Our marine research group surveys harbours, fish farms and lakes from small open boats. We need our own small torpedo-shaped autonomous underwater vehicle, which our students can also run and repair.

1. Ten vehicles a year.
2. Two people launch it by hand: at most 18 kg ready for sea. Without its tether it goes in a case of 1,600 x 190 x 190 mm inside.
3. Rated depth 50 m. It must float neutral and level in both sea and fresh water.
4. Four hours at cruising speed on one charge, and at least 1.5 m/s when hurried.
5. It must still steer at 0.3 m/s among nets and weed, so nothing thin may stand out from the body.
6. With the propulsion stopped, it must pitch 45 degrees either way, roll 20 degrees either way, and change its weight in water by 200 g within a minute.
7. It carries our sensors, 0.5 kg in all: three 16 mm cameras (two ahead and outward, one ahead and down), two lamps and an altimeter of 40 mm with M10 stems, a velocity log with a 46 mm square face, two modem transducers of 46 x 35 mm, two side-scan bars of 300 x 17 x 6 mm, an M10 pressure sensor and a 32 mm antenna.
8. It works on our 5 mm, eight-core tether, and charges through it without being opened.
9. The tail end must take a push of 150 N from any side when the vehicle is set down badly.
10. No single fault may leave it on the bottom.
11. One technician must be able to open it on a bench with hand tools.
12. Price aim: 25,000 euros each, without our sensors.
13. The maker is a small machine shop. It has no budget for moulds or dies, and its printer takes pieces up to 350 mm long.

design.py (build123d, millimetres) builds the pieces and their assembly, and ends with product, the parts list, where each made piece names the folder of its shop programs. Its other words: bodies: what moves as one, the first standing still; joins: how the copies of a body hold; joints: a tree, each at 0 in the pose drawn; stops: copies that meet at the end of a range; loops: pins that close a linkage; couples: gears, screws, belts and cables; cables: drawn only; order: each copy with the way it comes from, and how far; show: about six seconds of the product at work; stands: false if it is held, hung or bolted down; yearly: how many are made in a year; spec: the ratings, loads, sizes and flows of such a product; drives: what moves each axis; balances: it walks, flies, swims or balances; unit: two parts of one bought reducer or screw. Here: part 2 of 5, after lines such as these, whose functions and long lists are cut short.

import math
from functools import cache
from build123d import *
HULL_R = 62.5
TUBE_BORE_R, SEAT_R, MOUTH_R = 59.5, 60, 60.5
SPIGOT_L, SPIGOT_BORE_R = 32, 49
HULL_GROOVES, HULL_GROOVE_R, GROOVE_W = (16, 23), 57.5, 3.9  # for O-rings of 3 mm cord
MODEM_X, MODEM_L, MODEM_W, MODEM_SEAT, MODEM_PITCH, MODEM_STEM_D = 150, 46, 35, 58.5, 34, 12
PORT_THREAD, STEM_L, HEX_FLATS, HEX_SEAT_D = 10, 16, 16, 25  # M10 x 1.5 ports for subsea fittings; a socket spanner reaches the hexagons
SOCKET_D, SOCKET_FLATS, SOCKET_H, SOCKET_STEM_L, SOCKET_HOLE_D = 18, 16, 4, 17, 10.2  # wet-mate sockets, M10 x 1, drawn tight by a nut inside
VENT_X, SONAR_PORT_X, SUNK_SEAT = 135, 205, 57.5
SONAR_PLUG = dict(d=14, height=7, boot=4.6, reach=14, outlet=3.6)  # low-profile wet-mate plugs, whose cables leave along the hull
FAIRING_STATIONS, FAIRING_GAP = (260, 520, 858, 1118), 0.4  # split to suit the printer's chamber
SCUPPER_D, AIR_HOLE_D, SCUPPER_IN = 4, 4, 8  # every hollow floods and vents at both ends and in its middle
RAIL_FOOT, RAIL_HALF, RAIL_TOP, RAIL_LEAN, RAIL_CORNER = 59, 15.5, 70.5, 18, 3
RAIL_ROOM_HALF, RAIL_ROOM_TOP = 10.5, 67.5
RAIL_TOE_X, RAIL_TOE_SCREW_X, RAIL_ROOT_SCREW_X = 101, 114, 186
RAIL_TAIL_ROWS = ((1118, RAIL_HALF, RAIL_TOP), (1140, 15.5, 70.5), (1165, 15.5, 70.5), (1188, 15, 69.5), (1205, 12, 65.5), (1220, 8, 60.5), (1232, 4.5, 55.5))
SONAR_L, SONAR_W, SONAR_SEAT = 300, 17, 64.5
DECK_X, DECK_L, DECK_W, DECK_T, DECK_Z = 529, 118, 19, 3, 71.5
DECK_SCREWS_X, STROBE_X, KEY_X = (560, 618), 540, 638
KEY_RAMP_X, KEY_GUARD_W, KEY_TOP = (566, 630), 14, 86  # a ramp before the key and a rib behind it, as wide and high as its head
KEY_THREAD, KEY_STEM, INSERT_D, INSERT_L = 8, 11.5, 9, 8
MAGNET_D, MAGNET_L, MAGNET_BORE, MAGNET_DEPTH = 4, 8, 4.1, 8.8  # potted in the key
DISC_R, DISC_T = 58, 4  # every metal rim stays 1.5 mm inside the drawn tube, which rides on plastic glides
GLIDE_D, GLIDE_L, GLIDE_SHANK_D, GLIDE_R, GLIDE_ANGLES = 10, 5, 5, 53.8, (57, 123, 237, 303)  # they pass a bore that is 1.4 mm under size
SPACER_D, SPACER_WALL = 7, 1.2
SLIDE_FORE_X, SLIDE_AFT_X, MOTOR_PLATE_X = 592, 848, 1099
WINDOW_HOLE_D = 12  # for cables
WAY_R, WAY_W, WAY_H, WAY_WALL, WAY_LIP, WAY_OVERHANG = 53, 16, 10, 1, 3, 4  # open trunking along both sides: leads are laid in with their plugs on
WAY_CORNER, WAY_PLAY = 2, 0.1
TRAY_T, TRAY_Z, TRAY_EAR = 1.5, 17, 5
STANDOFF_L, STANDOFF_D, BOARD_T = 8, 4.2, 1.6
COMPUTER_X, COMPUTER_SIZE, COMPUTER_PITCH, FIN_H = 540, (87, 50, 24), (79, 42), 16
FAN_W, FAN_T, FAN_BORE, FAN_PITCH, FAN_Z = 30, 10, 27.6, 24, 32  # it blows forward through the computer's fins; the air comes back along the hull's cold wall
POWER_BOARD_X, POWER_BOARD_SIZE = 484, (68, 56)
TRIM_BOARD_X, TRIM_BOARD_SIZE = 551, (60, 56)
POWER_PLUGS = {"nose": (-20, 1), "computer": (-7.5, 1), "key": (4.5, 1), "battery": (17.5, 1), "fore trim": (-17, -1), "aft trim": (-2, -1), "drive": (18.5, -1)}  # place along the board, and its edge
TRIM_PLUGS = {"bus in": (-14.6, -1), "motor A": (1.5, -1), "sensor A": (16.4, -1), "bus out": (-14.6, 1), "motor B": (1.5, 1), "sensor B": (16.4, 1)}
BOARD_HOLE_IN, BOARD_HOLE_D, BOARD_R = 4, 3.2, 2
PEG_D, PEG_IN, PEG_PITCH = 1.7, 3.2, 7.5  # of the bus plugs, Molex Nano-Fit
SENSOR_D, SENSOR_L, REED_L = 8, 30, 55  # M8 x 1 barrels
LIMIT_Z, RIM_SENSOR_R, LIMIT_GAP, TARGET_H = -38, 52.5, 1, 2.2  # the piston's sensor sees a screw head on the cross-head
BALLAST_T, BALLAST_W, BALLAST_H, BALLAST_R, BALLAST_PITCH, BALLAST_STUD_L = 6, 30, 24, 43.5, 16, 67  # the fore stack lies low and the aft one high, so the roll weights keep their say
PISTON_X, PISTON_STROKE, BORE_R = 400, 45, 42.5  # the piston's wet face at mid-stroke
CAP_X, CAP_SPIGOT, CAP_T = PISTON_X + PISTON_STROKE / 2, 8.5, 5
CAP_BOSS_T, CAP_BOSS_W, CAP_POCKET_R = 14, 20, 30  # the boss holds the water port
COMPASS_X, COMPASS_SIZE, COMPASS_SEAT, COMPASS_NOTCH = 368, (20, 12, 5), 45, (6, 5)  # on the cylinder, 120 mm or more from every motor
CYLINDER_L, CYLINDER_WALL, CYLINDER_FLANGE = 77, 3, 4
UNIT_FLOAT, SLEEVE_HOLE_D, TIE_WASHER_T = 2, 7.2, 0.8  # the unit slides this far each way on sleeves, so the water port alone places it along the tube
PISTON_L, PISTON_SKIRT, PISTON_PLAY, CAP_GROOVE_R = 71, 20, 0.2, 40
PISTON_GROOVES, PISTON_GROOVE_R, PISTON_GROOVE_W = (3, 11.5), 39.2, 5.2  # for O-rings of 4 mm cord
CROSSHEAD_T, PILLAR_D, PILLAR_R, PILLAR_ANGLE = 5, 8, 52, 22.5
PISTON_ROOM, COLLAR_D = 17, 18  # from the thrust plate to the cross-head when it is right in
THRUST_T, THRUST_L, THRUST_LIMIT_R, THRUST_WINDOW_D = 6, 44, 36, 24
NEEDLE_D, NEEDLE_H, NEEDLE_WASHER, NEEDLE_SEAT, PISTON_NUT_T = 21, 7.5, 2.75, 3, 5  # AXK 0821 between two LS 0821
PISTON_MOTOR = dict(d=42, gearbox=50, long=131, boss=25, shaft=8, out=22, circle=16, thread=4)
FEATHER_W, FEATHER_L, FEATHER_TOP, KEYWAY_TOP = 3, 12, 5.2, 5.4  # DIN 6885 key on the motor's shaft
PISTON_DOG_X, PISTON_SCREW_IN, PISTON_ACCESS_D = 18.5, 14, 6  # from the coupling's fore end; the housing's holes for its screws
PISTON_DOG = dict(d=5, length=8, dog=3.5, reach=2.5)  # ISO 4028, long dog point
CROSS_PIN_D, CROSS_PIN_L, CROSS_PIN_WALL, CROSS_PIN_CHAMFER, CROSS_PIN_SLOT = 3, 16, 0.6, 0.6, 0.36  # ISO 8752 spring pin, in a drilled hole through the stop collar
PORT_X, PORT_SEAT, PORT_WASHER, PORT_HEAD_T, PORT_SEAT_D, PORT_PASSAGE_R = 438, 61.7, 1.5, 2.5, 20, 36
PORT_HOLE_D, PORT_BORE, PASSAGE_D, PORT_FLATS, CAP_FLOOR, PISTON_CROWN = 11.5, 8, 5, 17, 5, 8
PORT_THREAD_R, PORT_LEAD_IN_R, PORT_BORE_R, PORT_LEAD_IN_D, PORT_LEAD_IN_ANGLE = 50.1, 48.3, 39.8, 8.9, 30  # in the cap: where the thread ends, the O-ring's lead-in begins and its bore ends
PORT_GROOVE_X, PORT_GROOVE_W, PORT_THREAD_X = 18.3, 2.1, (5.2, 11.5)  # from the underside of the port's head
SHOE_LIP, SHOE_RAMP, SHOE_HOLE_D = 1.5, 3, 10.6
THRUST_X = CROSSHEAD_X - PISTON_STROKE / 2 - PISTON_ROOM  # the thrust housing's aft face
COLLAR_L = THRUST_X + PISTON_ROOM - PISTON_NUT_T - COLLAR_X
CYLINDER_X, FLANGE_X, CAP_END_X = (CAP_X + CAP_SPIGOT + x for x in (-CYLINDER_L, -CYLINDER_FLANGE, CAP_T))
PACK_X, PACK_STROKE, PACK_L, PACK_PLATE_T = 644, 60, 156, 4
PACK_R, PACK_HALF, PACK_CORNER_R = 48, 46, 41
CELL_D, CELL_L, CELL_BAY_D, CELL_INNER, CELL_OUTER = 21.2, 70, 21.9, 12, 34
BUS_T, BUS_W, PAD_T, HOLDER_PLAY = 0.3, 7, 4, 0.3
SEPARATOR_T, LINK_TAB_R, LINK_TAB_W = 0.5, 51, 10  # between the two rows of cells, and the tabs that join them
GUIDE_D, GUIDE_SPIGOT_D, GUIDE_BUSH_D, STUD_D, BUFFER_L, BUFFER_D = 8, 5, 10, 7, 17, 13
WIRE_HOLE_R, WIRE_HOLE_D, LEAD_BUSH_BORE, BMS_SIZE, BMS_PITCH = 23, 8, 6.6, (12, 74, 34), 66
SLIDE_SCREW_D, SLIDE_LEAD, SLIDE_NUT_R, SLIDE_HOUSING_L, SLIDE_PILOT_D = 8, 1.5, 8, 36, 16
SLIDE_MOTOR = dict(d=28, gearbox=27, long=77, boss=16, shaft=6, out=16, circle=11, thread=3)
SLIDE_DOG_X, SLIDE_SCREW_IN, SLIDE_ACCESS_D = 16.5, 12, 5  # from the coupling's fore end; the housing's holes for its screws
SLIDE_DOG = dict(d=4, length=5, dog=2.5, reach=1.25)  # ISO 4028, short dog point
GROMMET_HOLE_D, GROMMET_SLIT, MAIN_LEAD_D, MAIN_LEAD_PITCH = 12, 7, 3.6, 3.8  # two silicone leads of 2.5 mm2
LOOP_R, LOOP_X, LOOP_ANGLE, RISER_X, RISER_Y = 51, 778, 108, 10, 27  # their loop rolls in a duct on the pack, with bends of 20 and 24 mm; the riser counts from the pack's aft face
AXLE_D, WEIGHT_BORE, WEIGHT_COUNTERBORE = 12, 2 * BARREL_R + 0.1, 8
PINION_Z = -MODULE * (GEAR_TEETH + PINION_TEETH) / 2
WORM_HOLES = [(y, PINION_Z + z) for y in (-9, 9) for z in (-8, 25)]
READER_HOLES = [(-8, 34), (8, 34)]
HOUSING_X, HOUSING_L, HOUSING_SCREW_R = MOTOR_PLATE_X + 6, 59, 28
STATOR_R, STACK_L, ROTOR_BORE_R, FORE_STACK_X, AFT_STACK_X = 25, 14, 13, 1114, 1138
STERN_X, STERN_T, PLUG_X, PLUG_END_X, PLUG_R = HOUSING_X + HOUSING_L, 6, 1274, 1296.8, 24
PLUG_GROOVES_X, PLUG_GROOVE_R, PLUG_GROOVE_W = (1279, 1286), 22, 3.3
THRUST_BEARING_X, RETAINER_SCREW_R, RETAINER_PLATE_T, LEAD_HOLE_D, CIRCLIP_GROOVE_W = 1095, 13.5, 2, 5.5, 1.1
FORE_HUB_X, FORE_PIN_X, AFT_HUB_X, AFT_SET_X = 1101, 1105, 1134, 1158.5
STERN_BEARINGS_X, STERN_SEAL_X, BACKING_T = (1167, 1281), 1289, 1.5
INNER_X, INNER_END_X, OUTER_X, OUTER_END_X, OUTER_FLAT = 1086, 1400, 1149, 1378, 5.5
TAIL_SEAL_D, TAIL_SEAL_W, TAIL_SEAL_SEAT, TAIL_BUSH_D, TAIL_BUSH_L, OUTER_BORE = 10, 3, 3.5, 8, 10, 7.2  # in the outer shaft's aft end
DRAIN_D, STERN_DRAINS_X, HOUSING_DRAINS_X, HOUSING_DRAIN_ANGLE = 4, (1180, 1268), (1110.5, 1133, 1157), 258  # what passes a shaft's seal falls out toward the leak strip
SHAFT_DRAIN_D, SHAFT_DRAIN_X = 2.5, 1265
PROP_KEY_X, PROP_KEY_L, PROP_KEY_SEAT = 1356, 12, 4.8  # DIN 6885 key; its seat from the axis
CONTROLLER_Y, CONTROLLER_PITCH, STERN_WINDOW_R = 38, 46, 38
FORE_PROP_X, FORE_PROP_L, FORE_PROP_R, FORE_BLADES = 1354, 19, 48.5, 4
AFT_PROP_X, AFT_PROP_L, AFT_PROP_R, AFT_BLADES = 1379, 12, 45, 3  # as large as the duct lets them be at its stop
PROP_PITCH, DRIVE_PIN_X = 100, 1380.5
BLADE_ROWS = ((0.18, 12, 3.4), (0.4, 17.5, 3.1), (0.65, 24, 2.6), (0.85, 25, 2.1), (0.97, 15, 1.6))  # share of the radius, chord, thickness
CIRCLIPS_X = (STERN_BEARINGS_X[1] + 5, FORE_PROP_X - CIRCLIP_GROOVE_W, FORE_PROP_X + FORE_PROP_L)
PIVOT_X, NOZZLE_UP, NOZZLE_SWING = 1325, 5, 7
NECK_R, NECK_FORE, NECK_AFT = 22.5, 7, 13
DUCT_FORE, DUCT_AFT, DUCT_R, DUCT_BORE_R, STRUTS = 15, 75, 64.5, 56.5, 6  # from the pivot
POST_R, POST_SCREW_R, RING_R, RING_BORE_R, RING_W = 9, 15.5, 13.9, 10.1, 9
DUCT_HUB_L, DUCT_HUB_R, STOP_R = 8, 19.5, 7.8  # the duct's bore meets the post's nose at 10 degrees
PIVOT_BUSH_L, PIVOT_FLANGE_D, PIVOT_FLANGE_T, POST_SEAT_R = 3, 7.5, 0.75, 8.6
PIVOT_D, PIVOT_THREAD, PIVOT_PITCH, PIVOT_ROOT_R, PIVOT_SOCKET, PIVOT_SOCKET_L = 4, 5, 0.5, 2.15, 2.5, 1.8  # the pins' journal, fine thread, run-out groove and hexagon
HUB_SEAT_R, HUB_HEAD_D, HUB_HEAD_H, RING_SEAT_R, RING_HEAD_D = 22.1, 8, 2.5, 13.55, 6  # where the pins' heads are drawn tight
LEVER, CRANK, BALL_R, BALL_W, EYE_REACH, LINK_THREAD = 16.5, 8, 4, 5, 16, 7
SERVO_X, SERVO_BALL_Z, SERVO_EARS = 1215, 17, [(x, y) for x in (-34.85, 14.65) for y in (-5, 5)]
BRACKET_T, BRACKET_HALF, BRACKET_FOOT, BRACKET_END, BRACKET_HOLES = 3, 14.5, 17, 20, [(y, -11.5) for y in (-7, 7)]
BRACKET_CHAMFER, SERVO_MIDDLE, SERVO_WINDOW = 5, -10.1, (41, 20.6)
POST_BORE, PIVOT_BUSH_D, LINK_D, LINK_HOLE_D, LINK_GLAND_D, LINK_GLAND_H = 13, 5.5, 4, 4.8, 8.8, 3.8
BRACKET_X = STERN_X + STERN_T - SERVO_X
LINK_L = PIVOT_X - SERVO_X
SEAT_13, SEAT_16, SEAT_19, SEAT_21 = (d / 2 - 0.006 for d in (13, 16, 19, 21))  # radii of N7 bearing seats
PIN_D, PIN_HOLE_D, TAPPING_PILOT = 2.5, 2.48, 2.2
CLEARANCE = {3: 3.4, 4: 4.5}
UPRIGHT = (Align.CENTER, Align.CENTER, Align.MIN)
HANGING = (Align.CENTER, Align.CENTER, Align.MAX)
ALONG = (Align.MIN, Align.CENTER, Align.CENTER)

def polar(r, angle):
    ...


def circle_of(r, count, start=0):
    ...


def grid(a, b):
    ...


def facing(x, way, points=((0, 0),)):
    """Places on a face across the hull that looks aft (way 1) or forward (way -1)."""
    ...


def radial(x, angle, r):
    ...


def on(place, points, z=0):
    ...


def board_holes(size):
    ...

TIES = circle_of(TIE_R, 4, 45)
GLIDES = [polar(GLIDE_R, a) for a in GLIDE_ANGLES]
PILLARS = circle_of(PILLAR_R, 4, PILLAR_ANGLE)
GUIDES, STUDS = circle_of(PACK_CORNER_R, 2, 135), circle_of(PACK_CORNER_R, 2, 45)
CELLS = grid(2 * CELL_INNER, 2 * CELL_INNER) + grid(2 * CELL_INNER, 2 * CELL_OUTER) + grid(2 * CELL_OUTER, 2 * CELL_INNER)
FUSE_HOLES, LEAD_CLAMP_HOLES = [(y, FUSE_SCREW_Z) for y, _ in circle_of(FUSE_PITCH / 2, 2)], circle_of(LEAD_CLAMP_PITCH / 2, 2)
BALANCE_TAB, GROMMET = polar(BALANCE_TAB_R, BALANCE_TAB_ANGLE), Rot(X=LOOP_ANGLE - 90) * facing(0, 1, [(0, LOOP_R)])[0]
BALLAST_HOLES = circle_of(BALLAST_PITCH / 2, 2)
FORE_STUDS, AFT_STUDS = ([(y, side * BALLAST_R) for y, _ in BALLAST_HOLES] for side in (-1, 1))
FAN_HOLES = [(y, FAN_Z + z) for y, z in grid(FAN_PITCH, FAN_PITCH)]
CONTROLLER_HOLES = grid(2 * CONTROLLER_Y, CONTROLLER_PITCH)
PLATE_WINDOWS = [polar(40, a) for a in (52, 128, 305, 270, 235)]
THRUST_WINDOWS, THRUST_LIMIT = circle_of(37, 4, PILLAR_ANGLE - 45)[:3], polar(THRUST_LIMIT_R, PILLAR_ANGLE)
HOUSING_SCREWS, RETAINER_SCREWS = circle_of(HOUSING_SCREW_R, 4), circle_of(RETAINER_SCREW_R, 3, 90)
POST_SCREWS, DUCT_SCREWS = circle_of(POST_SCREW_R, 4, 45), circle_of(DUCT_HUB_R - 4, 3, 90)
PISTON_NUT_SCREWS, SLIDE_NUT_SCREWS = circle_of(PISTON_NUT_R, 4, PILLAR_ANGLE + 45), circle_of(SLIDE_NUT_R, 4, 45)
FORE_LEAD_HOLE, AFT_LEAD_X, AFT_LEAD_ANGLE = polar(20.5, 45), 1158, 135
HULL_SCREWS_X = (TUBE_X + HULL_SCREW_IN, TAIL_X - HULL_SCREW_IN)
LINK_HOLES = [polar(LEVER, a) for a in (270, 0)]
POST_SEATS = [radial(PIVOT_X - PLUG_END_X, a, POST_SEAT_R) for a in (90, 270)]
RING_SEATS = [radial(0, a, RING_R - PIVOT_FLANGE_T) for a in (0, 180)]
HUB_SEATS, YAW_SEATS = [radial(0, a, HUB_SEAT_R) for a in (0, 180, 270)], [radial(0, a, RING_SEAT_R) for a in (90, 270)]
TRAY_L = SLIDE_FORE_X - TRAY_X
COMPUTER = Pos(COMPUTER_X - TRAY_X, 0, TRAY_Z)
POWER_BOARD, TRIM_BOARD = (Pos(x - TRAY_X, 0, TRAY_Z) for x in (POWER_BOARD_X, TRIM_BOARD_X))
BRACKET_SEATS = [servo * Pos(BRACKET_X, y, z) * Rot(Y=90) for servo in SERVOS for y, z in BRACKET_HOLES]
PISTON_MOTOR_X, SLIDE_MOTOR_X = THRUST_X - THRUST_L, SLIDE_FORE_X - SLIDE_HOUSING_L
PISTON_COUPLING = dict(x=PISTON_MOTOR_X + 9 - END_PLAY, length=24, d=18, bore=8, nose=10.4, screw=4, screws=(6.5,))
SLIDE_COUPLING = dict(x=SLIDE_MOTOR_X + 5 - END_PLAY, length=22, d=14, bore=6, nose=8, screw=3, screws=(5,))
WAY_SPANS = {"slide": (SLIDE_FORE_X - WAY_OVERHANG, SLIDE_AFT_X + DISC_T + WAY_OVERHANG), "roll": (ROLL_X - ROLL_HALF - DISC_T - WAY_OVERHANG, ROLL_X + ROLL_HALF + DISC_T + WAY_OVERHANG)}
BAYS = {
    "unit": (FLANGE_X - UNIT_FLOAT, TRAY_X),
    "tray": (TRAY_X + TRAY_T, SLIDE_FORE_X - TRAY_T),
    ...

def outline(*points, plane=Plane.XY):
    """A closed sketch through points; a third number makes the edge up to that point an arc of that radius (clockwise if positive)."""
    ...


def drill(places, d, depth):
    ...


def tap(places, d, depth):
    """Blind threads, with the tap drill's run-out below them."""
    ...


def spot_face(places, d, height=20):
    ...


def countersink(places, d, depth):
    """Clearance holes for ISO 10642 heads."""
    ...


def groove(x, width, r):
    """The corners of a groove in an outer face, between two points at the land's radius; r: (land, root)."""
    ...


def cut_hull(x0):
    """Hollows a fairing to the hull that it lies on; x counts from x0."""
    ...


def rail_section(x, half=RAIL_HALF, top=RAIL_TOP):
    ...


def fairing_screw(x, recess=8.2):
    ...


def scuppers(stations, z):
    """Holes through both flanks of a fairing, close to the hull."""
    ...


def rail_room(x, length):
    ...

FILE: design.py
def make_rail_root():
    x0 = MODEM_X + MODEM_L / 2 + 1
    length = FAIRING_STATIONS[0] - x0
    with BuildPart() as root:
        extrude(rail_section(0), length, dir=(1, 0, 0))
        rail_room(SONAR_PORT_X - x0 - 10, length)
        drill([Pos(SONAR_PORT_X - x0, 0, SUNK_SEAT + SOCKET_H + SONAR_PLUG["height"] + 0.3)], SONAR_PLUG["d"] + 1, 5)  # keeps the plug on its socket
        with Locations((HULL_SCREWS_X[0] - x0, 0, RAIL_TOP - 1)):
            Cylinder(5.2, 10, align=HANGING)
        cut_hull(x0)
        scuppers([SONAR_PORT_X - x0 - 6, SONAR_PORT_X - x0 + 25], HULL_R + 2.5)
        fairing_screw(RAIL_ROOT_SCREW_X - x0)
        fairing_screw(HULL_SCREWS_X[0] - x0)
    return root.part


def make_rail_section():
    length = FAIRING_STATIONS[1] - FAIRING_STATIONS[0] - 2 * FAIRING_GAP
    with BuildPart() as rail:
        extrude(rail_section(0), length, dir=(1, 0, 0))
        rail_room(0, length)
        cut_hull(FAIRING_STATIONS[0])
        scuppers((SCUPPER_IN, length / 2, length - SCUPPER_IN), HULL_R + 2.5)
    return rail.part


def make_sonar_cradle():
    x0, x1 = FAIRING_STATIONS[1:3]
    with BuildPart() as cradle:
        extrude(rail_section(0), x1 - x0, dir=(1, 0, 0))
        with Locations(((x1 - x0) / 2, 0, SONAR_SEAT)):
            Box(SONAR_L + 1, SONAR_W + 0.6, 10, align=UPRIGHT, mode=Mode.SUBTRACT)
        with Locations((0, 0, RAIL_FOOT)):
            Box((x1 - x0 - SONAR_L) / 2 + 2, 8, 2 * (RAIL_ROOM_TOP + 1 - RAIL_FOOT), align=ALONG, mode=Mode.SUBTRACT)
        cut_hull(x0)
    return cradle.part


def make_rail_tail():
    x0 = RAIL_TAIL_ROWS[0][0]
    with BuildPart() as tail:
        loft([rail_section(x - x0, half, top) for x, half, top in RAIL_TAIL_ROWS])
        cut_hull(x0)
        fairing_screw(HULL_SCREWS_X[1] - x0)
    return tail.part


def make_deck_plate():
    with BuildPart() as plate:
        with BuildSketch():
            with Locations((DECK_L / 2, 0)):
                RectangleRounded(DECK_L, DECK_W, 3)
        extrude(amount=DECK_T)
        drill([Pos(x - DECK_X, 0, DECK_T) for x in DECK_SCREWS_X], CLEARANCE[3], DECK_T)
        drill([Pos(KEY_X - DECK_X, 0, DECK_T)], KEY_THREAD + 0.4, DECK_T)
    return plate.part


def make_key_ramp():
    """It stands on the deck plate and leads weed over the switch key; a well leaves the deck screw in reach."""
    length, height = KEY_RAMP_X[1] - KEY_RAMP_X[0], KEY_TOP - DECK_Z - DECK_T
    with BuildPart() as ramp:
        extrude(outline((0, 0), (length, 0), (length, height), (0, 1), plane=Plane.XZ), KEY_GUARD_W / 2, both=True)
        spot_face([Pos(DECK_SCREWS_X[1] - KEY_RAMP_X[0])], 6.5)
    return ramp.part


def make_switch_key():
    """Its magnet closes the reed switch inside the hull; x points into the deck."""
    with BuildPart() as key:
        head = (-11.5, 0), (-11.5, 6.5), (-11, 7), (-8.5, 7), (-8.5, 5), (0, 5)
        stem = *groove(0, 2.5, (KEY_THREAD / 2, 3.1))[1:], (KEY_STEM - 0.8, KEY_THREAD / 2), (KEY_STEM, 3.2), (KEY_STEM, MAGNET_BORE / 2), (KEY_STEM - MAGNET_DEPTH, MAGNET_BORE / 2), (KEY_STEM - MAGNET_DEPTH, 0)
        revolve(outline(*head, *stem), Axis.X)
    return key.part


# Nozzle and propellers


def make_nozzle_hub():
    aft_r, fore_r = (math.sqrt(NECK_R**2 - x**2) for x in (NECK_AFT, NECK_FORE))
    bore, floor = LEVER + BALL_W / 2 + 0.3, 7
    with BuildPart() as hub:
        inside = (NECK_AFT, 11.9), (NECK_AFT - 0.4, 11.5), (floor, 11.5), (floor, bore), (-2.5, bore), (-NECK_FORE, bore + 1.2)
        revolve(outline((-NECK_FORE, fore_r), (NECK_AFT, aft_r, NECK_R), *inside), Axis.X)
        spot_face(HUB_SEATS, HUB_HEAD_D + 1, 2)
        drill(HUB_SEATS, PIVOT_THREAD, 5)
        drill(facing(NECK_AFT, 1, DUCT_SCREWS), 3, NECK_AFT - floor)
    return hub.part


def make_duct():
    with BuildPart() as duct:
        with BuildSketch():
            with BuildLine():
                Spline((DUCT_AFT, DUCT_BORE_R + 1.6), (DUCT_FORE + 38, DUCT_R - 1.7), (DUCT_FORE + 14, DUCT_R), (DUCT_FORE + 3.5, DUCT_R - 0.7), (DUCT_FORE, DUCT_R - 3.2), (DUCT_FORE + 4, DUCT_BORE_R + 1.9), (DUCT_FORE + 14, DUCT_BORE_R + 0.4), (DUCT_FORE + 30, DUCT_BORE_R))
                Polyline((DUCT_FORE + 30, DUCT_BORE_R), (DUCT_AFT, DUCT_BORE_R), (DUCT_AFT, DUCT_BORE_R + 1.6))
            make_face()
        revolve(axis=Axis.X)
        revolve(outline((NECK_AFT - 2, 10), (NECK_AFT - 2, 11.3), (NECK_AFT, 11.3), (NECK_AFT, DUCT_HUB_R), (NECK_AFT + DUCT_HUB_L, DUCT_HUB_R), (NECK_AFT + DUCT_HUB_L, 11.7)), Axis.X)
        for k in range(STRUTS):
            with BuildSketch(Plane(radial(NECK_AFT + 3.9, 360 * k / STRUTS, DUCT_HUB_R - 1)), Plane(radial(DUCT_FORE + 8.5, 360 * k / STRUTS, DUCT_BORE_R + 3))):
                Ellipse(3.8, 2.6)
            loft()
        countersink(facing(NECK_AFT + DUCT_HUB_L, 1, DUCT_SCREWS), 3, DUCT_HUB_L)
    return duct.part


def blade(x, angle, radius, hand):
    """The sections of one blade of even pitch; hand 1 is right-handed about +X."""
    sections = []
    for share, chord, thickness in BLADE_ROWS:
        twist = math.degrees(math.atan2(2 * math.pi * share * radius, PROP_PITCH))
        with BuildSketch(Plane(radial(x, angle, share * radius))) as section:
            Ellipse(chord / 2, thickness / 2, rotation=-hand * twist)
        sections.append(section.sketch)
    return sections


def make_fore_propeller():
    """Its keyway is open at the fore face only, so it goes on one way round."""
    with BuildPart() as propeller:
        revolve(outline((0, 6.1), (0, 10), (1, 11), (FORE_PROP_L, 11), (FORE_PROP_L, 6.1)), Axis.X)
        for k in range(FORE_BLADES):
            loft(blade(FORE_PROP_L - 7, 360 * k / FORE_BLADES, FORE_PROP_R, 1))
        Box(PROP_KEY_X + PROP_KEY_L + 1 - FORE_PROP_X, FEATHER_W + 0.1, PROP_KEY_SEAT + FEATHER_W + 0.3, align=(Align.MIN, Align.CENTER, Align.MIN), mode=Mode.SUBTRACT)
    return propeller.part


def make_aft_propeller():
    with BuildPart() as propeller:
        revolve(outline((0, 3.1), (0, 11), (AFT_PROP_L, 9.5), (AFT_PROP_L, 3.1)), Axis.X)
        for k in range(AFT_BLADES):
            loft(blade(AFT_PROP_L / 2, 360 * k / AFT_BLADES, AFT_PROP_R, -1))
        Box(DRIVE_PIN_X + PIN_D / 2 - AFT_PROP_X, PIN_D + 0.2, 14.6, align=ALONG, mode=Mode.SUBTRACT)
    return propeller.part


def make_gimbal_post():
    step, end = PIVOT_X + 5 - PLUG_END_X, PIVOT_X + NECK_AFT + DUCT_HUB_L - PLUG_END_X
    with BuildPart() as post:
        pilot = (-1.5, POST_BORE / 2), (-1.5, 10.6), (-1.1, 10.97), (0, 10.97)
        stop = (step + POST_R - STOP_R, STOP_R), (end - 0.3, STOP_R), (end, STOP_R - 0.3), (end, POST_BORE / 2)
        revolve(outline(*pilot, (0, 20.4), (3, 20.4), (3, POST_R), (step, POST_R), *stop), Axis.X)
        drill(facing(0, -1, POST_SCREWS), CLEARANCE[3], 3)
        drill(facing(0, -1, LINK_HOLES), LINK_HOLE_D, 3)
        spot_face(POST_SEATS, PIVOT_FLANGE_D + 0.3, 2)
        drill(POST_SEATS, PIVOT_BUSH_D, 4)
    return post.part


def make_gimbal_ring():
    half = RING_W / 2
    edge = math.sqrt(RING_R**2 - half**2)
    with BuildPart() as ring:
        revolve(outline((-half, RING_BORE_R), (-half, edge), (half, edge, RING_R), (half, RING_BORE_R)), Axis.X)
        with Locations(*(seat * Pos(0, 0, 1) for seat in YAW_SEATS)):
            Cone(0, RING_HEAD_D / 2 + 1, RING_HEAD_D / 2 + 1, align=HANGING, mode=Mode.SUBTRACT)
        drill(YAW_SEATS, PIVOT_THREAD, 5)
        spot_face(RING_SEATS, PIVOT_FLANGE_D + 0.3, 2)
        drill(RING_SEATS, PIVOT_BUSH_D, 4)
    return ring.part


BALL_SIDE = LEVER + BALL_W / 2 + 0.05
FLAT_HEAD = (-HUB_HEAD_H, 0), (-HUB_HEAD_H, HUB_HEAD_D / 2 - 0.5), (0.5 - HUB_HEAD_H, HUB_HEAD_D / 2), (0, HUB_HEAD_D / 2), (0, PIVOT_ROOT_R), (1.2, PIVOT_ROOT_R)
SUNK_HEAD = (0, 0), (0, RING_HEAD_D / 2), (RING_HEAD_D / 2 - PIVOT_ROOT_R, PIVOT_ROOT_R), (1.5, PIVOT_ROOT_R)
PIVOT_PINS = {  # the head with its run-out groove, and the radii at which it seats, the thread ends and the journal ends
    "Yaw pin": (SUNK_HEAD, RING_SEAT_R, POST_SEAT_R + PIVOT_FLANGE_T + 0.1, 6.4),
    "Pitch pin": (FLAT_HEAD, HUB_SEAT_R, BALL_SIDE, 10.8),
    "Long pitch pin": (FLAT_HEAD, HUB_SEAT_R, RING_R + 0.05, 10.8),
    "Link pin": (FLAT_HEAD, HUB_SEAT_R, BALL_SIDE, 14.1),
}


def pivot_pin(name):
    """A shoulder screw of cold-drawn bar, 400 MPa at yield; its seat lies at x = 0."""
    head, seat, shoulder, tip = PIVOT_PINS[name]
    (top, _), (neck, _), r, journal = head[0], head[-1], PIVOT_THREAD / 2, PIVOT_D / 2 - 0.02
    with BuildPart() as pin:
        stem = (neck, r), (seat - shoulder - 0.15, r), (seat - shoulder, r - 0.15), (seat - shoulder, journal)
        revolve(outline(*head, *stem, (seat - tip - 0.6, journal), (seat - tip, journal - 0.5), (seat - tip, 0)), Axis.X)
        with BuildSketch(Plane.YZ.offset(top)):
            RegularPolygon(PIVOT_SOCKET / 2, 6, major_radius=False)
        extrude(amount=PIVOT_SOCKET_L, mode=Mode.SUBTRACT)
        drill(facing(top, -1), PIVOT_SOCKET, PIVOT_SOCKET_L + 0.4)
    return pin.part


def make_yaw_pin():
    return pivot_pin("Yaw pin")


def make_pitch_pin():
    return pivot_pin("Pitch pin")


def make_long_pitch_pin():
    return pivot_pin("Long pitch pin")


def make_link_pin():
    return pivot_pin("Link pin")


def make_steering_link():
    length = LINK_L - 2 * (EYE_REACH - LINK_THREAD)
    end = (0, 0), (0, 1.1), (0.4, 1.5), (LINK_THREAD - 1.2, 1.5), (LINK_THREAD - 1.2, 1.15), (LINK_THREAD, 1.15), (LINK_THREAD, 1.75), (LINK_THREAD + 0.8, LINK_D / 2)
    with BuildPart() as link:
        revolve(outline(*end, *((length - x, r) for x, r in reversed(end))), Axis.X)
    return link.part


def make_servo_bracket():
    t = BRACKET_T
    with BuildPart() as bracket:
        web = (BRACKET_X + 2 * t, 0, 2 * t), (BRACKET_END, 0), (BRACKET_END, -t), (BRACKET_X + 2 * t, -t)
        foot = (BRACKET_X + t, -2 * t, -t), (BRACKET_X + t, -BRACKET_FOOT), (BRACKET_X, -BRACKET_FOOT), (BRACKET_X, -2 * t)
        extrude(outline(*web, *foot, plane=Plane.XZ), BRACKET_HALF, both=True)
        chamfer(bracket.edges().filter_by(Axis.X).group_by(Axis.Z)[0], BRACKET_CHAMFER)
        with Locations((SERVO_MIDDLE, 0, 0)):
            Box(*SERVO_WINDOW, t, align=HANGING, mode=Mode.SUBTRACT)
        drill(on(Pos(), SERVO_EARS), 3, t)
        drill(facing(BRACKET_X, -1, BRACKET_HOLES), CLEARANCE[3], t)
    return bracket.part


# Propeller drive


def make_motor_plate():
    face, seat = MOTOR_PLATE_X - THRUST_BEARING_X, HOUSING_X - THRUST_BEARING_X
    cone, housing = SPIGOT_BORE_R - 0.04, STATOR_R - 0.01
    with BuildPart() as plate:
        outside = (0, 17), (face, 17), (face, DISC_R), (face + DISC_T, DISC_R), (face + DISC_T, cone), (seat - 0.4, cone), (seat, cone - 0.4), (seat, housing), (seat + 1.6, housing), (seat + 2, housing - 0.4)
        revolve(outline(*outside, (seat + 2, 7), (6, 7), (6, SEAT_19), (0.4, SEAT_19), (0, 9.9)), Axis.X)
        drill(facing(face, -1, TIES), CLEARANCE[4], DISC_T)
        drill(facing(face, -1, HOUSING_SCREWS), CLEARANCE[3], 6)
        drill(facing(face, -1, CONTROLLER_HOLES), 3, 6)
        drill(facing(face, -1, AFT_STUDS), 4, 6)
        drill(facing(face, -1, PLATE_WINDOWS), WINDOW_HOLE_D, 6)
        drill(facing(face, -1, [FORE_LEAD_HOLE]), LEAD_HOLE_D, 8)
        tap(facing(0, -1, RETAINER_SCREWS), 3, 7)
    return plate.part


def make_bearing_retainer():
    with BuildPart() as retainer:
        with BuildSketch(Plane.YZ):
            Circle(17)
            Circle(7.5, mode=Mode.SUBTRACT)
        extrude(amount=RETAINER_PLATE_T)
        drill(facing(0, -1, RETAINER_SCREWS), CLEARANCE[3], RETAINER_PLATE_T)
    return retainer.part


def make_motor_housing():
    bore, rim = STATOR_R + 0.025, STATOR_R - 0.8
    fore, aft = FORE_STACK_X + STACK_L - HOUSING_X, AFT_STACK_X - HOUSING_X
    with BuildPart() as housing:
        inside = (HOUSING_L, bore + 0.4), (HOUSING_L - 0.4, bore), (aft, bore), (aft, rim), (fore, rim), (fore, bore), (0.4, bore), (0, bore + 0.4)
        revolve(outline((0, 31), *groove(10, HOUSING_L - 20, (31, 27.5)), (HOUSING_L, 31), *inside), Axis.X)
        tap(facing(0, -1, HOUSING_SCREWS) + facing(HOUSING_L, 1, HOUSING_SCREWS), 3, 7)
        drill([radial(AFT_LEAD_X - HOUSING_X, AFT_LEAD_ANGLE, 31)], 5, 7)
        drill([radial(x - HOUSING_X, HOUSING_DRAIN_ANGLE, 31) for x in HOUSING_DRAINS_X], DRAIN_D, 8)
    return housing.part


def make_stern_tube():
    plug, end, pilot, land = PLUG_X - STERN_X, PLUG_END_X - STERN_X, STATOR_R - 0.01, PLUG_R - 0.07
    fore_seat, aft_seat, ledge = STERN_BEARINGS_X[0] + 5 - STERN_X, STERN_BEARINGS_X[1] - STERN_X, STERN_SEAL_X - BACKING_T - STERN_X
    with BuildPart() as tube:
        flange = (-2, pilot - 0.4), (-1.6, pilot), (0, pilot), (0, 47), (STERN_T, 47), (STERN_T, 13.5), (12, 13.5), (12, 10.5)
        grooves = [p for x in PLUG_GROOVES_X for p in groove(x - STERN_X, PLUG_GROOVE_W, (land, PLUG_GROOVE_R))]
        inside = (end, 11.35), (end - 1, 11), (ledge, 11), (ledge, SEAT_21), (aft_seat, SEAT_21), (aft_seat, 8.5), (fore_seat, 8.5), (fore_seat, SEAT_21), (-1.6, SEAT_21), (-2, 10.9)
        revolve(outline(*flange, (plug, 10.5), (plug, land), *grooves, (end - 1.5, land), (end, land - 0.6), *inside), Axis.X)
        drill(facing(0, -1, HOUSING_SCREWS), CLEARANCE[3], STERN_T)
        drill([Pos(-STERN_X) * seat for seat in BRACKET_SEATS], 3, STERN_T)
        drill(facing(0, -1, [polar(STERN_WINDOW_R, a) for a in range(30, 151, 30)]), WINDOW_HOLE_D, STERN_T)
        drill(facing(end, 1, LINK_HOLES), LINK_HOLE_D, end - plug)
        drill(facing(end, 1, LINK_HOLES), LINK_GLAND_D, LINK_GLAND_H)
        tap(facing(end, 1, POST_SCREWS), 3, 6)
        drill([radial(x - STERN_X, 270, 10.5) for x in STERN_DRAINS_X], DRAIN_D, 4)
    return tube.part


def make_backing_ring():
    """It carries the stern seal's whole back against the sea."""
    return sleeve(21.9, 12.6, BACKING_T)


def make_fore_rotor_hub():
    seat, shoulder = FORE_STACK_X - 2 - FORE_HUB_X, FORE_STACK_X + STACK_L + 2 - FORE_HUB_X
    r = ROTOR_BORE_R - 0.015
    with BuildPart() as hub:
        revolve(outline((0, 3.01), (0, 5), (seat, 5), (seat, r - 0.4), (seat + 0.4, r), (shoulder, r), (shoulder, 15), (shoulder + 2, 15), (shoulder + 2, 3.01)), Axis.X)
        drill([radial(FORE_PIN_X - FORE_HUB_X, 90, 5)], PIN_HOLE_D, 10)
    return hub.part


def make_aft_rotor_hub():
    rotor_end, end, socket = STACK_L + 6, STERN_BEARINGS_X[0] - AFT_HUB_X, OUTER_X - AFT_HUB_X
    r = ROTOR_BORE_R - 0.015
    with BuildPart() as hub:
        outside = (0, 15), (2, 15), (2, r), (rotor_end - 0.4, r), (rotor_end, r - 0.4), (rotor_end, 9.5), (end - 4, 9.5), (end - 4, 7.3), (end, 7.3)
        inside = (end, 6.4), (end - 0.4, 6.02), (socket, 6.02), (socket, 4), (socket - 1.5, 4), (socket - 1.5, 8), (6, 8), (6, SEAT_19), (0.4, SEAT_19), (0, 9.9)
        revolve(outline(*outside, *inside), Axis.X)
        drill([radial(AFT_SET_X - AFT_HUB_X, 90, 9.5)], 3, 4)
    return hub.part


INNER_THREADS = (THRUST_BEARING_X + 1 - INNER_X, INNER_END_X - AFT_PROP_X - AFT_PROP_L + 2)  # lengths of the M6 ends


def make_inner_shaft():
    length = INNER_END_X - INNER_X
    with BuildPart() as shaft:
        revolve(outline((0, 0), (0, 2.3), (0.7, 3), (length - 0.7, 3), (length, 2.3), (length, 0)), Axis.X)
        drill([radial(x - INNER_X, 90, 3) for x in (FORE_PIN_X, DRIVE_PIN_X)], PIN_HOLE_D, 6)
    return shaft.part


def key_outline(x, length, width=FEATHER_W, z=0):
    """A round-ended key that begins at x."""
    with BuildSketch(Plane.XY.offset(z)) as sketch:
        with Locations((x + length / 2, 0)):
            SlotOverall(length, width)
    return sketch.sketch


def make_outer_shaft():
    """The sea presses the tail seal onto the ledge in its aft end, so the gap between the shafts stays dry. The bush stops on a second ledge, bored with the first."""
    length, r, bore, bush = OUTER_END_X - OUTER_X, TAIL_SEAL_D / 2, OUTER_BORE / 2, TAIL_BUSH_D / 2
    ledge, floor = length - TAIL_SEAL_SEAT, length - TAIL_SEAL_SEAT - TAIL_BUSH_L
    with BuildPart() as shaft:
        grooves = [p for x in CIRCLIPS_X for p in groove(x - OUTER_X, CIRCLIP_GROOVE_W, (6, 5.75))]  # DIN 471
        seat = (length, r + 0.2), (length - 0.5, r), (ledge, r), (ledge, bush + 0.2), (ledge - 0.5, bush), (floor, bush), (floor, bore)
        revolve(outline((0, bore), (0, 5.6), (0.4, 6), *grooves, (length - 0.8, 6), (length, 5.7), *seat), Axis.X)
        drill([radial(SHAFT_DRAIN_X - OUTER_X, 90, 6)], SHAFT_DRAIN_D, 12)
        extrude(key_outline(PROP_KEY_X - OUTER_X, PROP_KEY_L, z=PROP_KEY_SEAT), FEATHER_W, mode=Mode.SUBTRACT)
        with Locations((AFT_SET_X - OUTER_X, 0, OUTER_FLAT)):
            Box(5, 12, 2, align=UPRIGHT, mode=Mode.SUBTRACT)
    return shaft.part

# Frame


def way_notches():
    """In a rim, for the trunking."""
    with BuildSketch(Plane.YZ) as notches:
        with Locations(*circle_of(WAY_R + WAY_H / 2 - WAY_PLAY, 2)):
            RectangleRounded(2 * WAY_H, WAY_W + 2 * WAY_PLAY, WAY_CORNER + 2 * WAY_PLAY)
    return notches.sketch


def frame_disc(*windows):
    """windows: y, z, diameter."""
    with BuildSketch(Plane.YZ) as disc:
        Circle(DISC_R)
        with Locations(*TIES):
            Circle(CLEARANCE[4] / 2, mode=Mode.SUBTRACT)
        with Locations(*GLIDES):
            Circle(GLIDE_SHANK_D / 2, mode=Mode.SUBTRACT)
        for y, z, d in windows:
            with Locations((y, z)):
                Circle(d / 2, mode=Mode.SUBTRACT)
    return disc.sketch - way_notches()


def mirrored(*windows):
    return [(side * y, z, d) for y, z, d in windows for side in (-1, 1)]


def make_fore_slide_disc():
    with BuildPart() as disc:
        extrude(frame_disc((0, FAN_Z, FAN_BORE), (27, 27, 16), (-24, -26, 22), (44, -20, 12), *mirrored((31, 0, 24), (44, 20, 12), (17.5, -45.5, 13))), DISC_T)
        drill(facing(0, -1, FAN_HOLES), 3, DISC_T)
        drill(facing(0, -1), SLIDE_PILOT_D, DISC_T)
        drill(facing(0, -1, circle_of(SLIDE_MOTOR["circle"], 4, 45)), CLEARANCE[3], DISC_T)
        drill(facing(0, -1, GUIDES), GUIDE_SPIGOT_D, DISC_T)
        drill(facing(0, -1, [(0, LIMIT_Z), *circle_of(RIM_SENSOR_R, 2, 90)]), SENSOR_D, DISC_T)
    return disc.part


def make_aft_slide_disc():
    with BuildPart() as disc:
        extrude(frame_disc((0, 0, 50), (*polar(LOOP_R, LOOP_ANGLE), GROMMET_HOLE_D), (11, 43, 20), *mirrored((37, 0, 16), (16, -43.5, 14), (44, 20, 12), (44, -20, 12))), DISC_T)
        with Locations(GROMMET):
            Box(GROMMET_SLIT, DISC_R, DISC_T, align=(Align.CENTER, Align.MIN, Align.MIN), mode=Mode.SUBTRACT)  # lets the leads in from the rim
        drill(facing(0, -1, GUIDES), GUIDE_SPIGOT_D, DISC_T)
        drill(facing(0, -1, [(0, LIMIT_Z)]), SENSOR_D, DISC_T)
        drill(facing(0, -1, [(y, x) for x, y in board_holes(TRIM_BOARD_SIZE)]), STANDOFF_D, DISC_T)
    return disc.part


def make_roll_disc():
    with BuildPart() as disc:
        extrude(frame_disc((0, 47, 14), *mirrored((29, 16, 29), (30, -16, 28), (17, 43, 13), (20, -38, 13))), DISC_T)
        drill(facing(0, -1), AXLE_D, DISC_T)
        drill(facing(0, -1, [(0, PINION_Z)]), 11, DISC_T)
        countersink(facing(0, -1, WORM_HOLES), 3, DISC_T)
        drill(facing(0, -1, READER_HOLES), 3, DISC_T)
    return disc.part


def make_glide():
    """A button whose head stands proud of a rim. Its shank, toward +x, is 0.06 tight in the reamed hole."""
    r, shank, end = GLIDE_D / 2, GLIDE_SHANK_D / 2 + 0.03, DISC_T - 0.2
    with BuildPart() as glide:
        head = (-GLIDE_L, 0), (-GLIDE_L, r - 1), (1.5 - GLIDE_L, r), (-1.5, r), (0, r - 1)
        revolve(outline(*head, (0, shank), (end - 0.4, shank), (end, shank - 0.4), (end, 0)), Axis.X)
    return glide.part


def sleeve(d, bore, length):
    with BuildPart() as part:
        revolve(outline((0, bore / 2), (0, d / 2), (length, d / 2), (length, bore / 2)), Axis.X)
    return part.part


def spacer(bay):
    return sleeve(SPACER_D, SPACER_D - 2 * SPACER_WALL, BAYS[bay][1] - BAYS[bay][0])


def make_tie_sleeve():
    return spacer("unit")


def make_tray_spacer():
    return spacer("tray")


def make_slide_spacer():
    return spacer("slide")


def make_board_spacer():
    return spacer("board")


def make_roll_spacer():
    return spacer("roll")


def make_tail_spacer():
    return spacer("tail")


def way_section():
    """The corners of the trunking, open toward the hull's wall."""
    floor, top, half, t, c = WAY_R - WAY_H / 2, WAY_R + WAY_H / 2, WAY_W / 2, WAY_WALL, WAY_CORNER
    side = (floor, half - c), (floor + c, half), (top, half), (top, half - WAY_LIP), (top - t, half - WAY_LIP), (top - t, half - t), (floor + c + t / 2, half - t), (floor + t, half - c - t / 2)
    return [*side, *((y, -z) for y, z in reversed(side))]


def cable_guide(way):
    with BuildPart() as guide:
        extrude(outline(*way_section(), plane=Plane.YZ), WAY_SPANS[way][1] - WAY_SPANS[way][0], dir=(1, 0, 0))
    return guide.part


def make_long_cable_guide():
    return cable_guide("slide")


def make_short_cable_guide():
    return cable_guide("roll")


COMPUTER_STANDOFFS = on(COMPUTER, grid(*COMPUTER_PITCH))
BOARD_STANDOFFS = on(POWER_BOARD, board_holes(POWER_BOARD_SIZE)) + on(TRIM_BOARD, board_holes(TRIM_BOARD_SIZE))


def tray(standoffs):
    """A shelf with four ears that the tie rods pass through."""
    t, (ear_y, ear_z) = TRAY_T, TIES[0]
    with BuildPart() as shelf:
        bend = (0, ear_z), (t, ear_z), (t, TRAY_Z + 2 * t), (2 * t, TRAY_Z + t, -t)
        other = (TRAY_L - 2 * t, TRAY_Z + t), (TRAY_L - t, TRAY_Z + 2 * t, -t), (TRAY_L - t, ear_z), (TRAY_L, ear_z), (TRAY_L, TRAY_Z + 2 * t)
        extrude(outline(*bend, *other, (TRAY_L - 2 * t, TRAY_Z, 2 * t), (2 * t, TRAY_Z), (0, TRAY_Z + 2 * t, 2 * t), plane=Plane.XZ), ear_y + TRAY_EAR, both=True)
        with Locations((0, 0, ear_z), (TRAY_L, 0, ear_z)):
            Box(4 * t + 2, 2 * (ear_y - TRAY_EAR), 60, mode=Mode.SUBTRACT)
        ears = facing(0, -1, TIES[:2]) + facing(TRAY_L, 1, TIES[:2])
        with Locations(*ears):
            Cylinder(TRAY_EAR, t, align=HANGING)
        drill(ears, CLEARANCE[4], t)
        drill([place * Pos(0, 0, t) for place in standoffs], STANDOFF_D, t)
    return shelf.part


def make_computer_tray():
    return tray(COMPUTER_STANDOFFS)


def make_board_tray():
    return tray(BOARD_STANDOFFS)


def bare_board(size, *bus_plugs):
    with BuildPart() as board:
        with BuildSketch():
            RectangleRounded(*size, BOARD_R)
        extrude(amount=BOARD_T)
        drill(on(Pos(), board_holes(size), BOARD_T), BOARD_HOLE_D, BOARD_T)
        drill([Pos(x + side * PEG_PITCH / 2, edge * (size[1] / 2 - PEG_IN), BOARD_T) for x, edge in bus_plugs for side in (-1, 1)], PEG_D, BOARD_T)
    return board.part


def make_power_board():
    return bare_board(POWER_BOARD_SIZE, POWER_PLUGS["fore trim"], POWER_PLUGS["aft trim"])


def make_trim_board():
    return bare_board(TRIM_BOARD_SIZE, TRIM_PLUGS["bus in"], TRIM_PLUGS["bus out"])


def make_roll_board():
    """The trim board's layout, with the roll motors' current limits."""
    return make_trim_board()


def make_trim_ballast():
    with BuildPart() as ballast:
        Box(BALLAST_T, BALLAST_W, BALLAST_H, align=ALONG)
        drill(facing(0, -1, BALLAST_HOLES), CLEARANCE[4], BALLAST_T)
    return ballast.part


# Buoyancy unit


def rim_notches():
    """For the trunking and, at the top, for the compass's lead."""
    width, depth = COMPASS_NOTCH
    with BuildSketch(Plane.YZ) as notch:
        with Locations((0, DISC_R)):
            RectangleRounded(width, 2 * depth, WAY_CORNER + 0.5)
    return notch.sketch + way_notches()


def make_buoyancy_cap_blank():
    length, land, rim = CAP_SPIGOT + CAP_BOSS_T, BORE_R - 0.06, DISC_R
    with BuildPart() as cap:
        seal = (0, land - 0.6), (1.5, land), *groove(2.8, GROOVE_W, (land, CAP_GROOVE_R)), (CAP_SPIGOT, land)
        revolve(outline((0, 0), *seal, (CAP_SPIGOT, rim - 0.5), (CAP_SPIGOT + 0.5, rim), (length, rim), (length, CAP_POCKET_R), (CAP_FLOOR, CAP_POCKET_R), (CAP_FLOOR, 0)), Axis.X)
    return cap.part


def make_buoyancy_cap():
    face, port, mouth = CAP_SPIGOT + CAP_T, [radial(PORT_X - CAP_X, 270, DISC_R)], PORT_LEAD_IN_D / 2
    with BuildPart() as cap:
        add(make_buoyancy_cap_blank())
        with BuildSketch(Plane.YZ.offset(face)):
            Circle(HULL_R)
            Rectangle(CAP_BOSS_W, HULL_R, align=(Align.CENTER, Align.MAX), mode=Mode.SUBTRACT)
        extrude(amount=CAP_BOSS_T, mode=Mode.SUBTRACT)
        extrude(rim_notches(), face, dir=(1, 0, 0), mode=Mode.SUBTRACT)
        drill(facing(face, 1, PILLARS), CLEARANCE[4], CAP_T)
        drill(facing(face, 1, TIES), SLEEVE_HOLE_D, CAP_T)
        for d, r in ((PORT_THREAD, PORT_THREAD_R), (9, PORT_LEAD_IN_R), (PORT_BORE, PORT_BORE_R), (PASSAGE_D, PORT_PASSAGE_R - 2.2)):  # M10 x 1, the seal's bore, the passage
            drill(port, d, DISC_R - r)
        with Locations(radial(PORT_X - CAP_X, 270, PORT_LEAD_IN_R)):
            Cone(0, mouth, mouth / math.tan(math.radians(PORT_LEAD_IN_ANGLE)), align=HANGING, mode=Mode.SUBTRACT)
        drill(facing(0, -1, [(0, -PORT_PASSAGE_R)]), PASSAGE_D, PORT_X - CAP_X + 2)
    return cap.part


def make_port_shoe():
    """It fills the gap under the cap's boss, so the port clamps the tube's wall and no metal touches the bore. x counts as on the cap."""
    start, end, sole = CAP_SPIGOT - SHOE_RAMP, CAP_SPIGOT + CAP_BOSS_T, TUBE_BORE_R - 0.05
    with BuildPart() as shoe:
        lip = (end + SHOE_LIP, sole - 0.7), (end + SHOE_LIP, DISC_R - 3), (end, DISC_R - 3), (end, DISC_R)
        revolve(outline((start, DISC_R), (start, sole - 0.6), (CAP_SPIGOT, sole), (end, sole), *lip), Axis.X)
        Box(HULL_R, CAP_BOSS_W, HULL_R, align=(Align.MIN, Align.CENTER, Align.MAX), mode=Mode.INTERSECT)
        drill([radial(PORT_X - CAP_X, 270, sole)], SHOE_HOLE_D, 3)
    return shoe.part


def make_buoyancy_cylinder():
    wall, flange = BORE_R + CYLINDER_WALL, CYLINDER_L - CYLINDER_FLANGE
    with BuildPart() as cylinder:
        bore = (CYLINDER_L, BORE_R + 0.6), (CYLINDER_L - 1.7, BORE_R), (2.2, BORE_R), (0, BORE_R + 0.8)
        revolve(outline((0, wall), (flange, wall), (flange, DISC_R), (CYLINDER_L, DISC_R), *bore), Axis.X)
        for holes, d in ((PILLARS, CLEARANCE[4]), (TIES, SLEEVE_HOLE_D), (GLIDES[:2], GLIDE_SHANK_D)):
            drill(facing(CYLINDER_L, 1, holes), d, CYLINDER_FLANGE)
        extrude(rim_notches(), CYLINDER_L, dir=(1, 0, 0), mode=Mode.SUBTRACT)
        with Locations((COMPASS_X - CYLINDER_X, 0, COMPASS_SEAT)):
            Box(COMPASS_SIZE[0] + 2, 40, 5, align=UPRIGHT, mode=Mode.SUBTRACT)
    return cylinder.part


def make_piston():
    land, skirt = BORE_R - PISTON_PLAY, PISTON_L - PISTON_SKIRT  # of PET-P rod, which grows 0.25 across when hot and wet
    grooves = [p for g in reversed(PISTON_GROOVES) for p in groove(PISTON_L - g - PISTON_GROOVE_W, PISTON_GROOVE_W, (land, PISTON_GROOVE_R))]
    with BuildPart() as piston:
        inside = (PISTON_L - PISTON_CROWN, 0), (PISTON_L - PISTON_CROWN, 7), (16, 7), (16, 10.1), (0.5, 10.1), (0, 10.6)
        revolve(outline((0, 20), (skirt, 20), (skirt, land), *grooves, (PISTON_L - 1, land), (PISTON_L, land - 0.5), (PISTON_L, 0), *inside), Axis.X)
        tap(facing(0, -1, PISTON_NUT_SCREWS), 4, 11.1)
    return piston.part


def make_crosshead():
    with BuildPart() as crosshead:
        with BuildSketch(Plane.YZ):
            Circle(20)
            RectangleRounded(2 * PILLAR_R + 7, 19, 2, rotation=PILLAR_ANGLE)
            with Locations(*circle_of(PILLAR_R + 5, 2, PILLAR_ANGLE)):
                SlotCenterToCenter(10, PILLAR_D + 0.3, rotation=PILLAR_ANGLE, mode=Mode.SUBTRACT)
            Circle(10.15, mode=Mode.SUBTRACT)
        extrude(amount=CROSSHEAD_T)
        drill(facing(0, -1, [*PISTON_NUT_SCREWS, THRUST_LIMIT]), CLEARANCE[4], CROSSHEAD_T)
    return crosshead.part


def tapped_rod(d, length, depth):
    with BuildPart() as bar:
        revolve(outline((0, 0), (0, d / 2 - 0.3), (0.3, d / 2), (length - 0.3, d / 2), (length, d / 2 - 0.3), (length, 0)), Axis.X)
        tap(facing(0, -1) + facing(length, 1), 4, depth)
    return bar.part


def make_pillar():
    return tapped_rod(PILLAR_D, FLANGE_X - THRUST_X, 8.5)


def make_thrust_housing():
    face, r = THRUST_L - THRUST_T, NEEDLE_D / 2 + 0.05
    with BuildPart() as housing:
        outside = (0, 22), (face, 22), (face, DISC_R), (THRUST_L, DISC_R), (THRUST_L, 12), (THRUST_L + 3, 12)
        thrust_seat = (THRUST_L + 3, r + 0.4), (THRUST_L + 2.6, r), (THRUST_L - NEEDLE_SEAT, r), (THRUST_L - NEEDLE_SEAT, 6)
        revolve(outline(*outside, *thrust_seat, (face, 6), (face, SEAT_16), (face - 4.6, SEAT_16), (face - 5, 8.4), (face - 5, 12.5), (0.4, 12.5), (0, 12.9)), Axis.X)
        drill(facing(0, -1, circle_of(PISTON_MOTOR["circle"], 4, 45)), CLEARANCE[4], THRUST_L)
        countersink(facing(face, -1, PILLARS), 4, THRUST_T)
        drill(facing(face, -1, FORE_STUDS), 4, THRUST_T)
        drill(facing(face, -1, GLIDES), GLIDE_SHANK_D, THRUST_T)
        drill(facing(face, -1, THRUST_WINDOWS), THRUST_WINDOW_D, THRUST_T)
        drill(facing(face, -1, [THRUST_LIMIT]), SENSOR_D, THRUST_T)
        access = (PISTON_COUPLING["screws"][0], 0), (PISTON_DOG_X, 0), (PISTON_DOG_X, 180)  # for the set screw and the dog screws
        drill([radial(PISTON_COUPLING["x"] + x - PISTON_MOTOR_X, angle, 22) for x, angle in access], PISTON_ACCESS_D, 11)
    return housing.part


def coupling(x, length, d, bore, nose, screw, screws):
    """A rigid sleeve whose nose bears on the inner ring of the screw's bearing."""
    r = bore / 2 + 0.01
    with BuildPart() as part:
        revolve(outline((0, r + 0.3), (0, d / 2), (length - 1, d / 2), (length - 1, nose / 2), (length, nose / 2), (length, r + 0.3), (length - 0.3, r), (0.3, r)), Axis.X)
        drill([radial(s, 90, d / 2) for s in screws], screw, d / 2)
    return part.part


def make_piston_coupling():
    length, d = PISTON_COUPLING["length"], PISTON_COUPLING["d"]
    with BuildPart() as part:
        add(coupling(**PISTON_COUPLING))
        Box(length, KEYWAY_TOP, FEATHER_W, align=(Align.MIN, Align.MIN, Align.CENTER), mode=Mode.SUBTRACT)
        drill([radial(PISTON_DOG_X, angle, d / 2) for angle in (90, 270)], PISTON_DOG["d"], d / 2)
    return part.part


def make_stop_collar():
    """The nut meets it when the piston is right in, so the stall's force closes within the screw."""
    with BuildPart() as collar:
        add(sleeve(COLLAR_D, PISTON_COUPLING["bore"] + 0.02, COLLAR_L))
        drill([radial(COLLAR_L / 2, 90, COLLAR_D / 2)], CROSS_PIN_D, COLLAR_D)
    return collar.part


def make_slide_coupling():
    d = SLIDE_COUPLING["d"]
    with BuildPart() as part:
        add(coupling(**SLIDE_COUPLING))
        drill([radial(SLIDE_DOG_X, 90, d / 2)], SLIDE_DOG["d"], d / 2)
    return part.part


def make_water_port():
    """A hollow screw, M10 x 1, tightened to 4 N m; the underside of its head lies at x = 0."""
    face, pilot, (start, end), tip = -PORT_HEAD_T, PORT_HOLE_D / 2 - 0.1, PORT_THREAD_X, PORT_GROOVE_X + 2 * PORT_GROOVE_W
    with BuildPart() as port:
        head = (face, 4.96), (face, 9), (face + 0.5, 9.5), (0, 9.5), (0, 6.25), (1.2, 6.25)  # the collar centres the bonded seal
        neck = (1.2, pilot), (start - 2.6, pilot), (start - 2, 5), (start - 2, 4.3), (start, 4.3)  # the pilot centres the screw in the tube's hole
        stem = (start, 5), (end, 5), (end + 1, 3.95), *groove(PORT_GROOVE_X, PORT_GROOVE_W, (3.95, 2.75)), (tip - 0.5, 3.95), (tip, 3.6)
        revolve(outline(*head, *neck, *stem, (tip, 1.5), (face + 2, 1.5), (face + 2, 4), (face + 1, 4), (face + 1, 4.96)), Axis.X)
        with Locations(*((face, side * (PORT_FLATS / 2 + 2), 0) for side in (-1, 1))):
            Box(PORT_HEAD_T, 4, 20, align=ALONG, mode=Mode.SUBTRACT)
    return port.part


# Battery slide


def make_slide_housing():
    end, pilot = SLIDE_HOUSING_L + DISC_T, SLIDE_PILOT_D / 2 - 0.02
    with BuildPart() as housing:
        outside = (0, 15), (SLIDE_HOUSING_L, 15), (SLIDE_HOUSING_L, pilot), (end - 0.3, pilot), (end, pilot - 0.3)
        inside = (end, 6.8), (end - 0.3, SEAT_13), (end - 5, SEAT_13), (end - 5, 5), (end - 8, 5), (end - 8, SEAT_13), (end - 12.7, SEAT_13), (end - 13, 6.8), (end - 13, 8), (0.3, 8), (0, 8.3)
        revolve(outline(*outside, *inside), Axis.X)
        drill(facing(0, -1, circle_of(SLIDE_MOTOR["circle"], 4, 45)), CLEARANCE[3], SLIDE_HOUSING_L)
        access = SLIDE_COUPLING["screws"][0], SLIDE_DOG_X  # for the set screw and the dog screw
        drill([radial(SLIDE_COUPLING["x"] + x - SLIDE_MOTOR_X, 90, 15) for x in access], SLIDE_ACCESS_D, 8)
    return housing.part


def make_guide_rod():
    length = SLIDE_AFT_X + DISC_T - SLIDE_FORE_X
    pin = GUIDE_SPIGOT_D / 2 - 0.03  # leaves room for the hard coat
    end = (0, 0), (0, pin - 0.3), (0.3, pin), (DISC_T + 0.15, pin), (DISC_T + 0.15, GUIDE_D / 2 - 0.4), (DISC_T + 0.55, GUIDE_D / 2)
    with BuildPart() as bar:
        revolve(outline(*end, *((length - x, r) for x, r in reversed(end))), Axis.X)
    return bar.part


def pack_section(centre, guide, stud, wire=WIRE_HOLE_D):
    """The pack's outline, clear of the cable guides and spacers, with holes of these diameters."""
    with BuildSketch(Plane.YZ) as section:
        Circle(PACK_R)
        Rectangle(2 * PACK_HALF, 2 * PACK_HALF, mode=Mode.INTERSECT)
        Rectangle(2 * PACK_R - 1, 2 * PACK_R - 1, rotation=45, mode=Mode.INTERSECT)
        for points, d in (([(0, 0)], centre), (GUIDES, guide), (STUDS, stud), (circle_of(WIRE_HOLE_R, 4), wire)):
            with Locations(*points):
                Circle(d / 2, mode=Mode.SUBTRACT)
    return section.sketch


def make_pack_plate():
    with BuildPart() as plate:
        extrude(pack_section(10.4, GUIDE_BUSH_D, CLEARANCE[4]), PACK_PLATE_T)
        countersink(facing(0, -1, STUDS), 4, PACK_PLATE_T)
        drill(facing(0, -1, SLIDE_NUT_SCREWS + circle_of(BMS_PITCH / 2, 4) + [hole[::-1] for hole in FUSE_HOLES]), 3, PACK_PLATE_T)
    return plate.part


def make_pack_stud():
    return tapped_rod(STUD_D, PACK_L - 2 * PACK_PLATE_T, 9.2)


def make_cell_holder():
    with BuildPart() as holder:
        extrude(pack_section(10.4, 10.6, STUD_D + 0.5), CELL_L - 2 * HOLDER_PLAY)
        with BuildSketch(Plane.YZ):
            with Locations(*CELLS):
                Circle(CELL_BAY_D / 2)
            for turn, places in ((0, grid(CELL_INNER + CELL_OUTER, 2 * CELL_INNER)), (90, grid(2 * CELL_INNER, CELL_INNER + CELL_OUTER))):
                with Locations(*places):
                    Rectangle(4, 6, rotation=turn)
        extrude(amount=CELL_L, mode=Mode.SUBTRACT)
    return holder.part


def insulator(thickness):
    with BuildPart() as sheet:
        extrude(pack_section(10.7, 10.4, STUD_D + 0.5, LEAD_BUSH_BORE), thickness)
    return sheet.part


def make_cell_pad():
    return insulator(PAD_T)


def make_row_separator():
    return insulator(SEPARATOR_T)
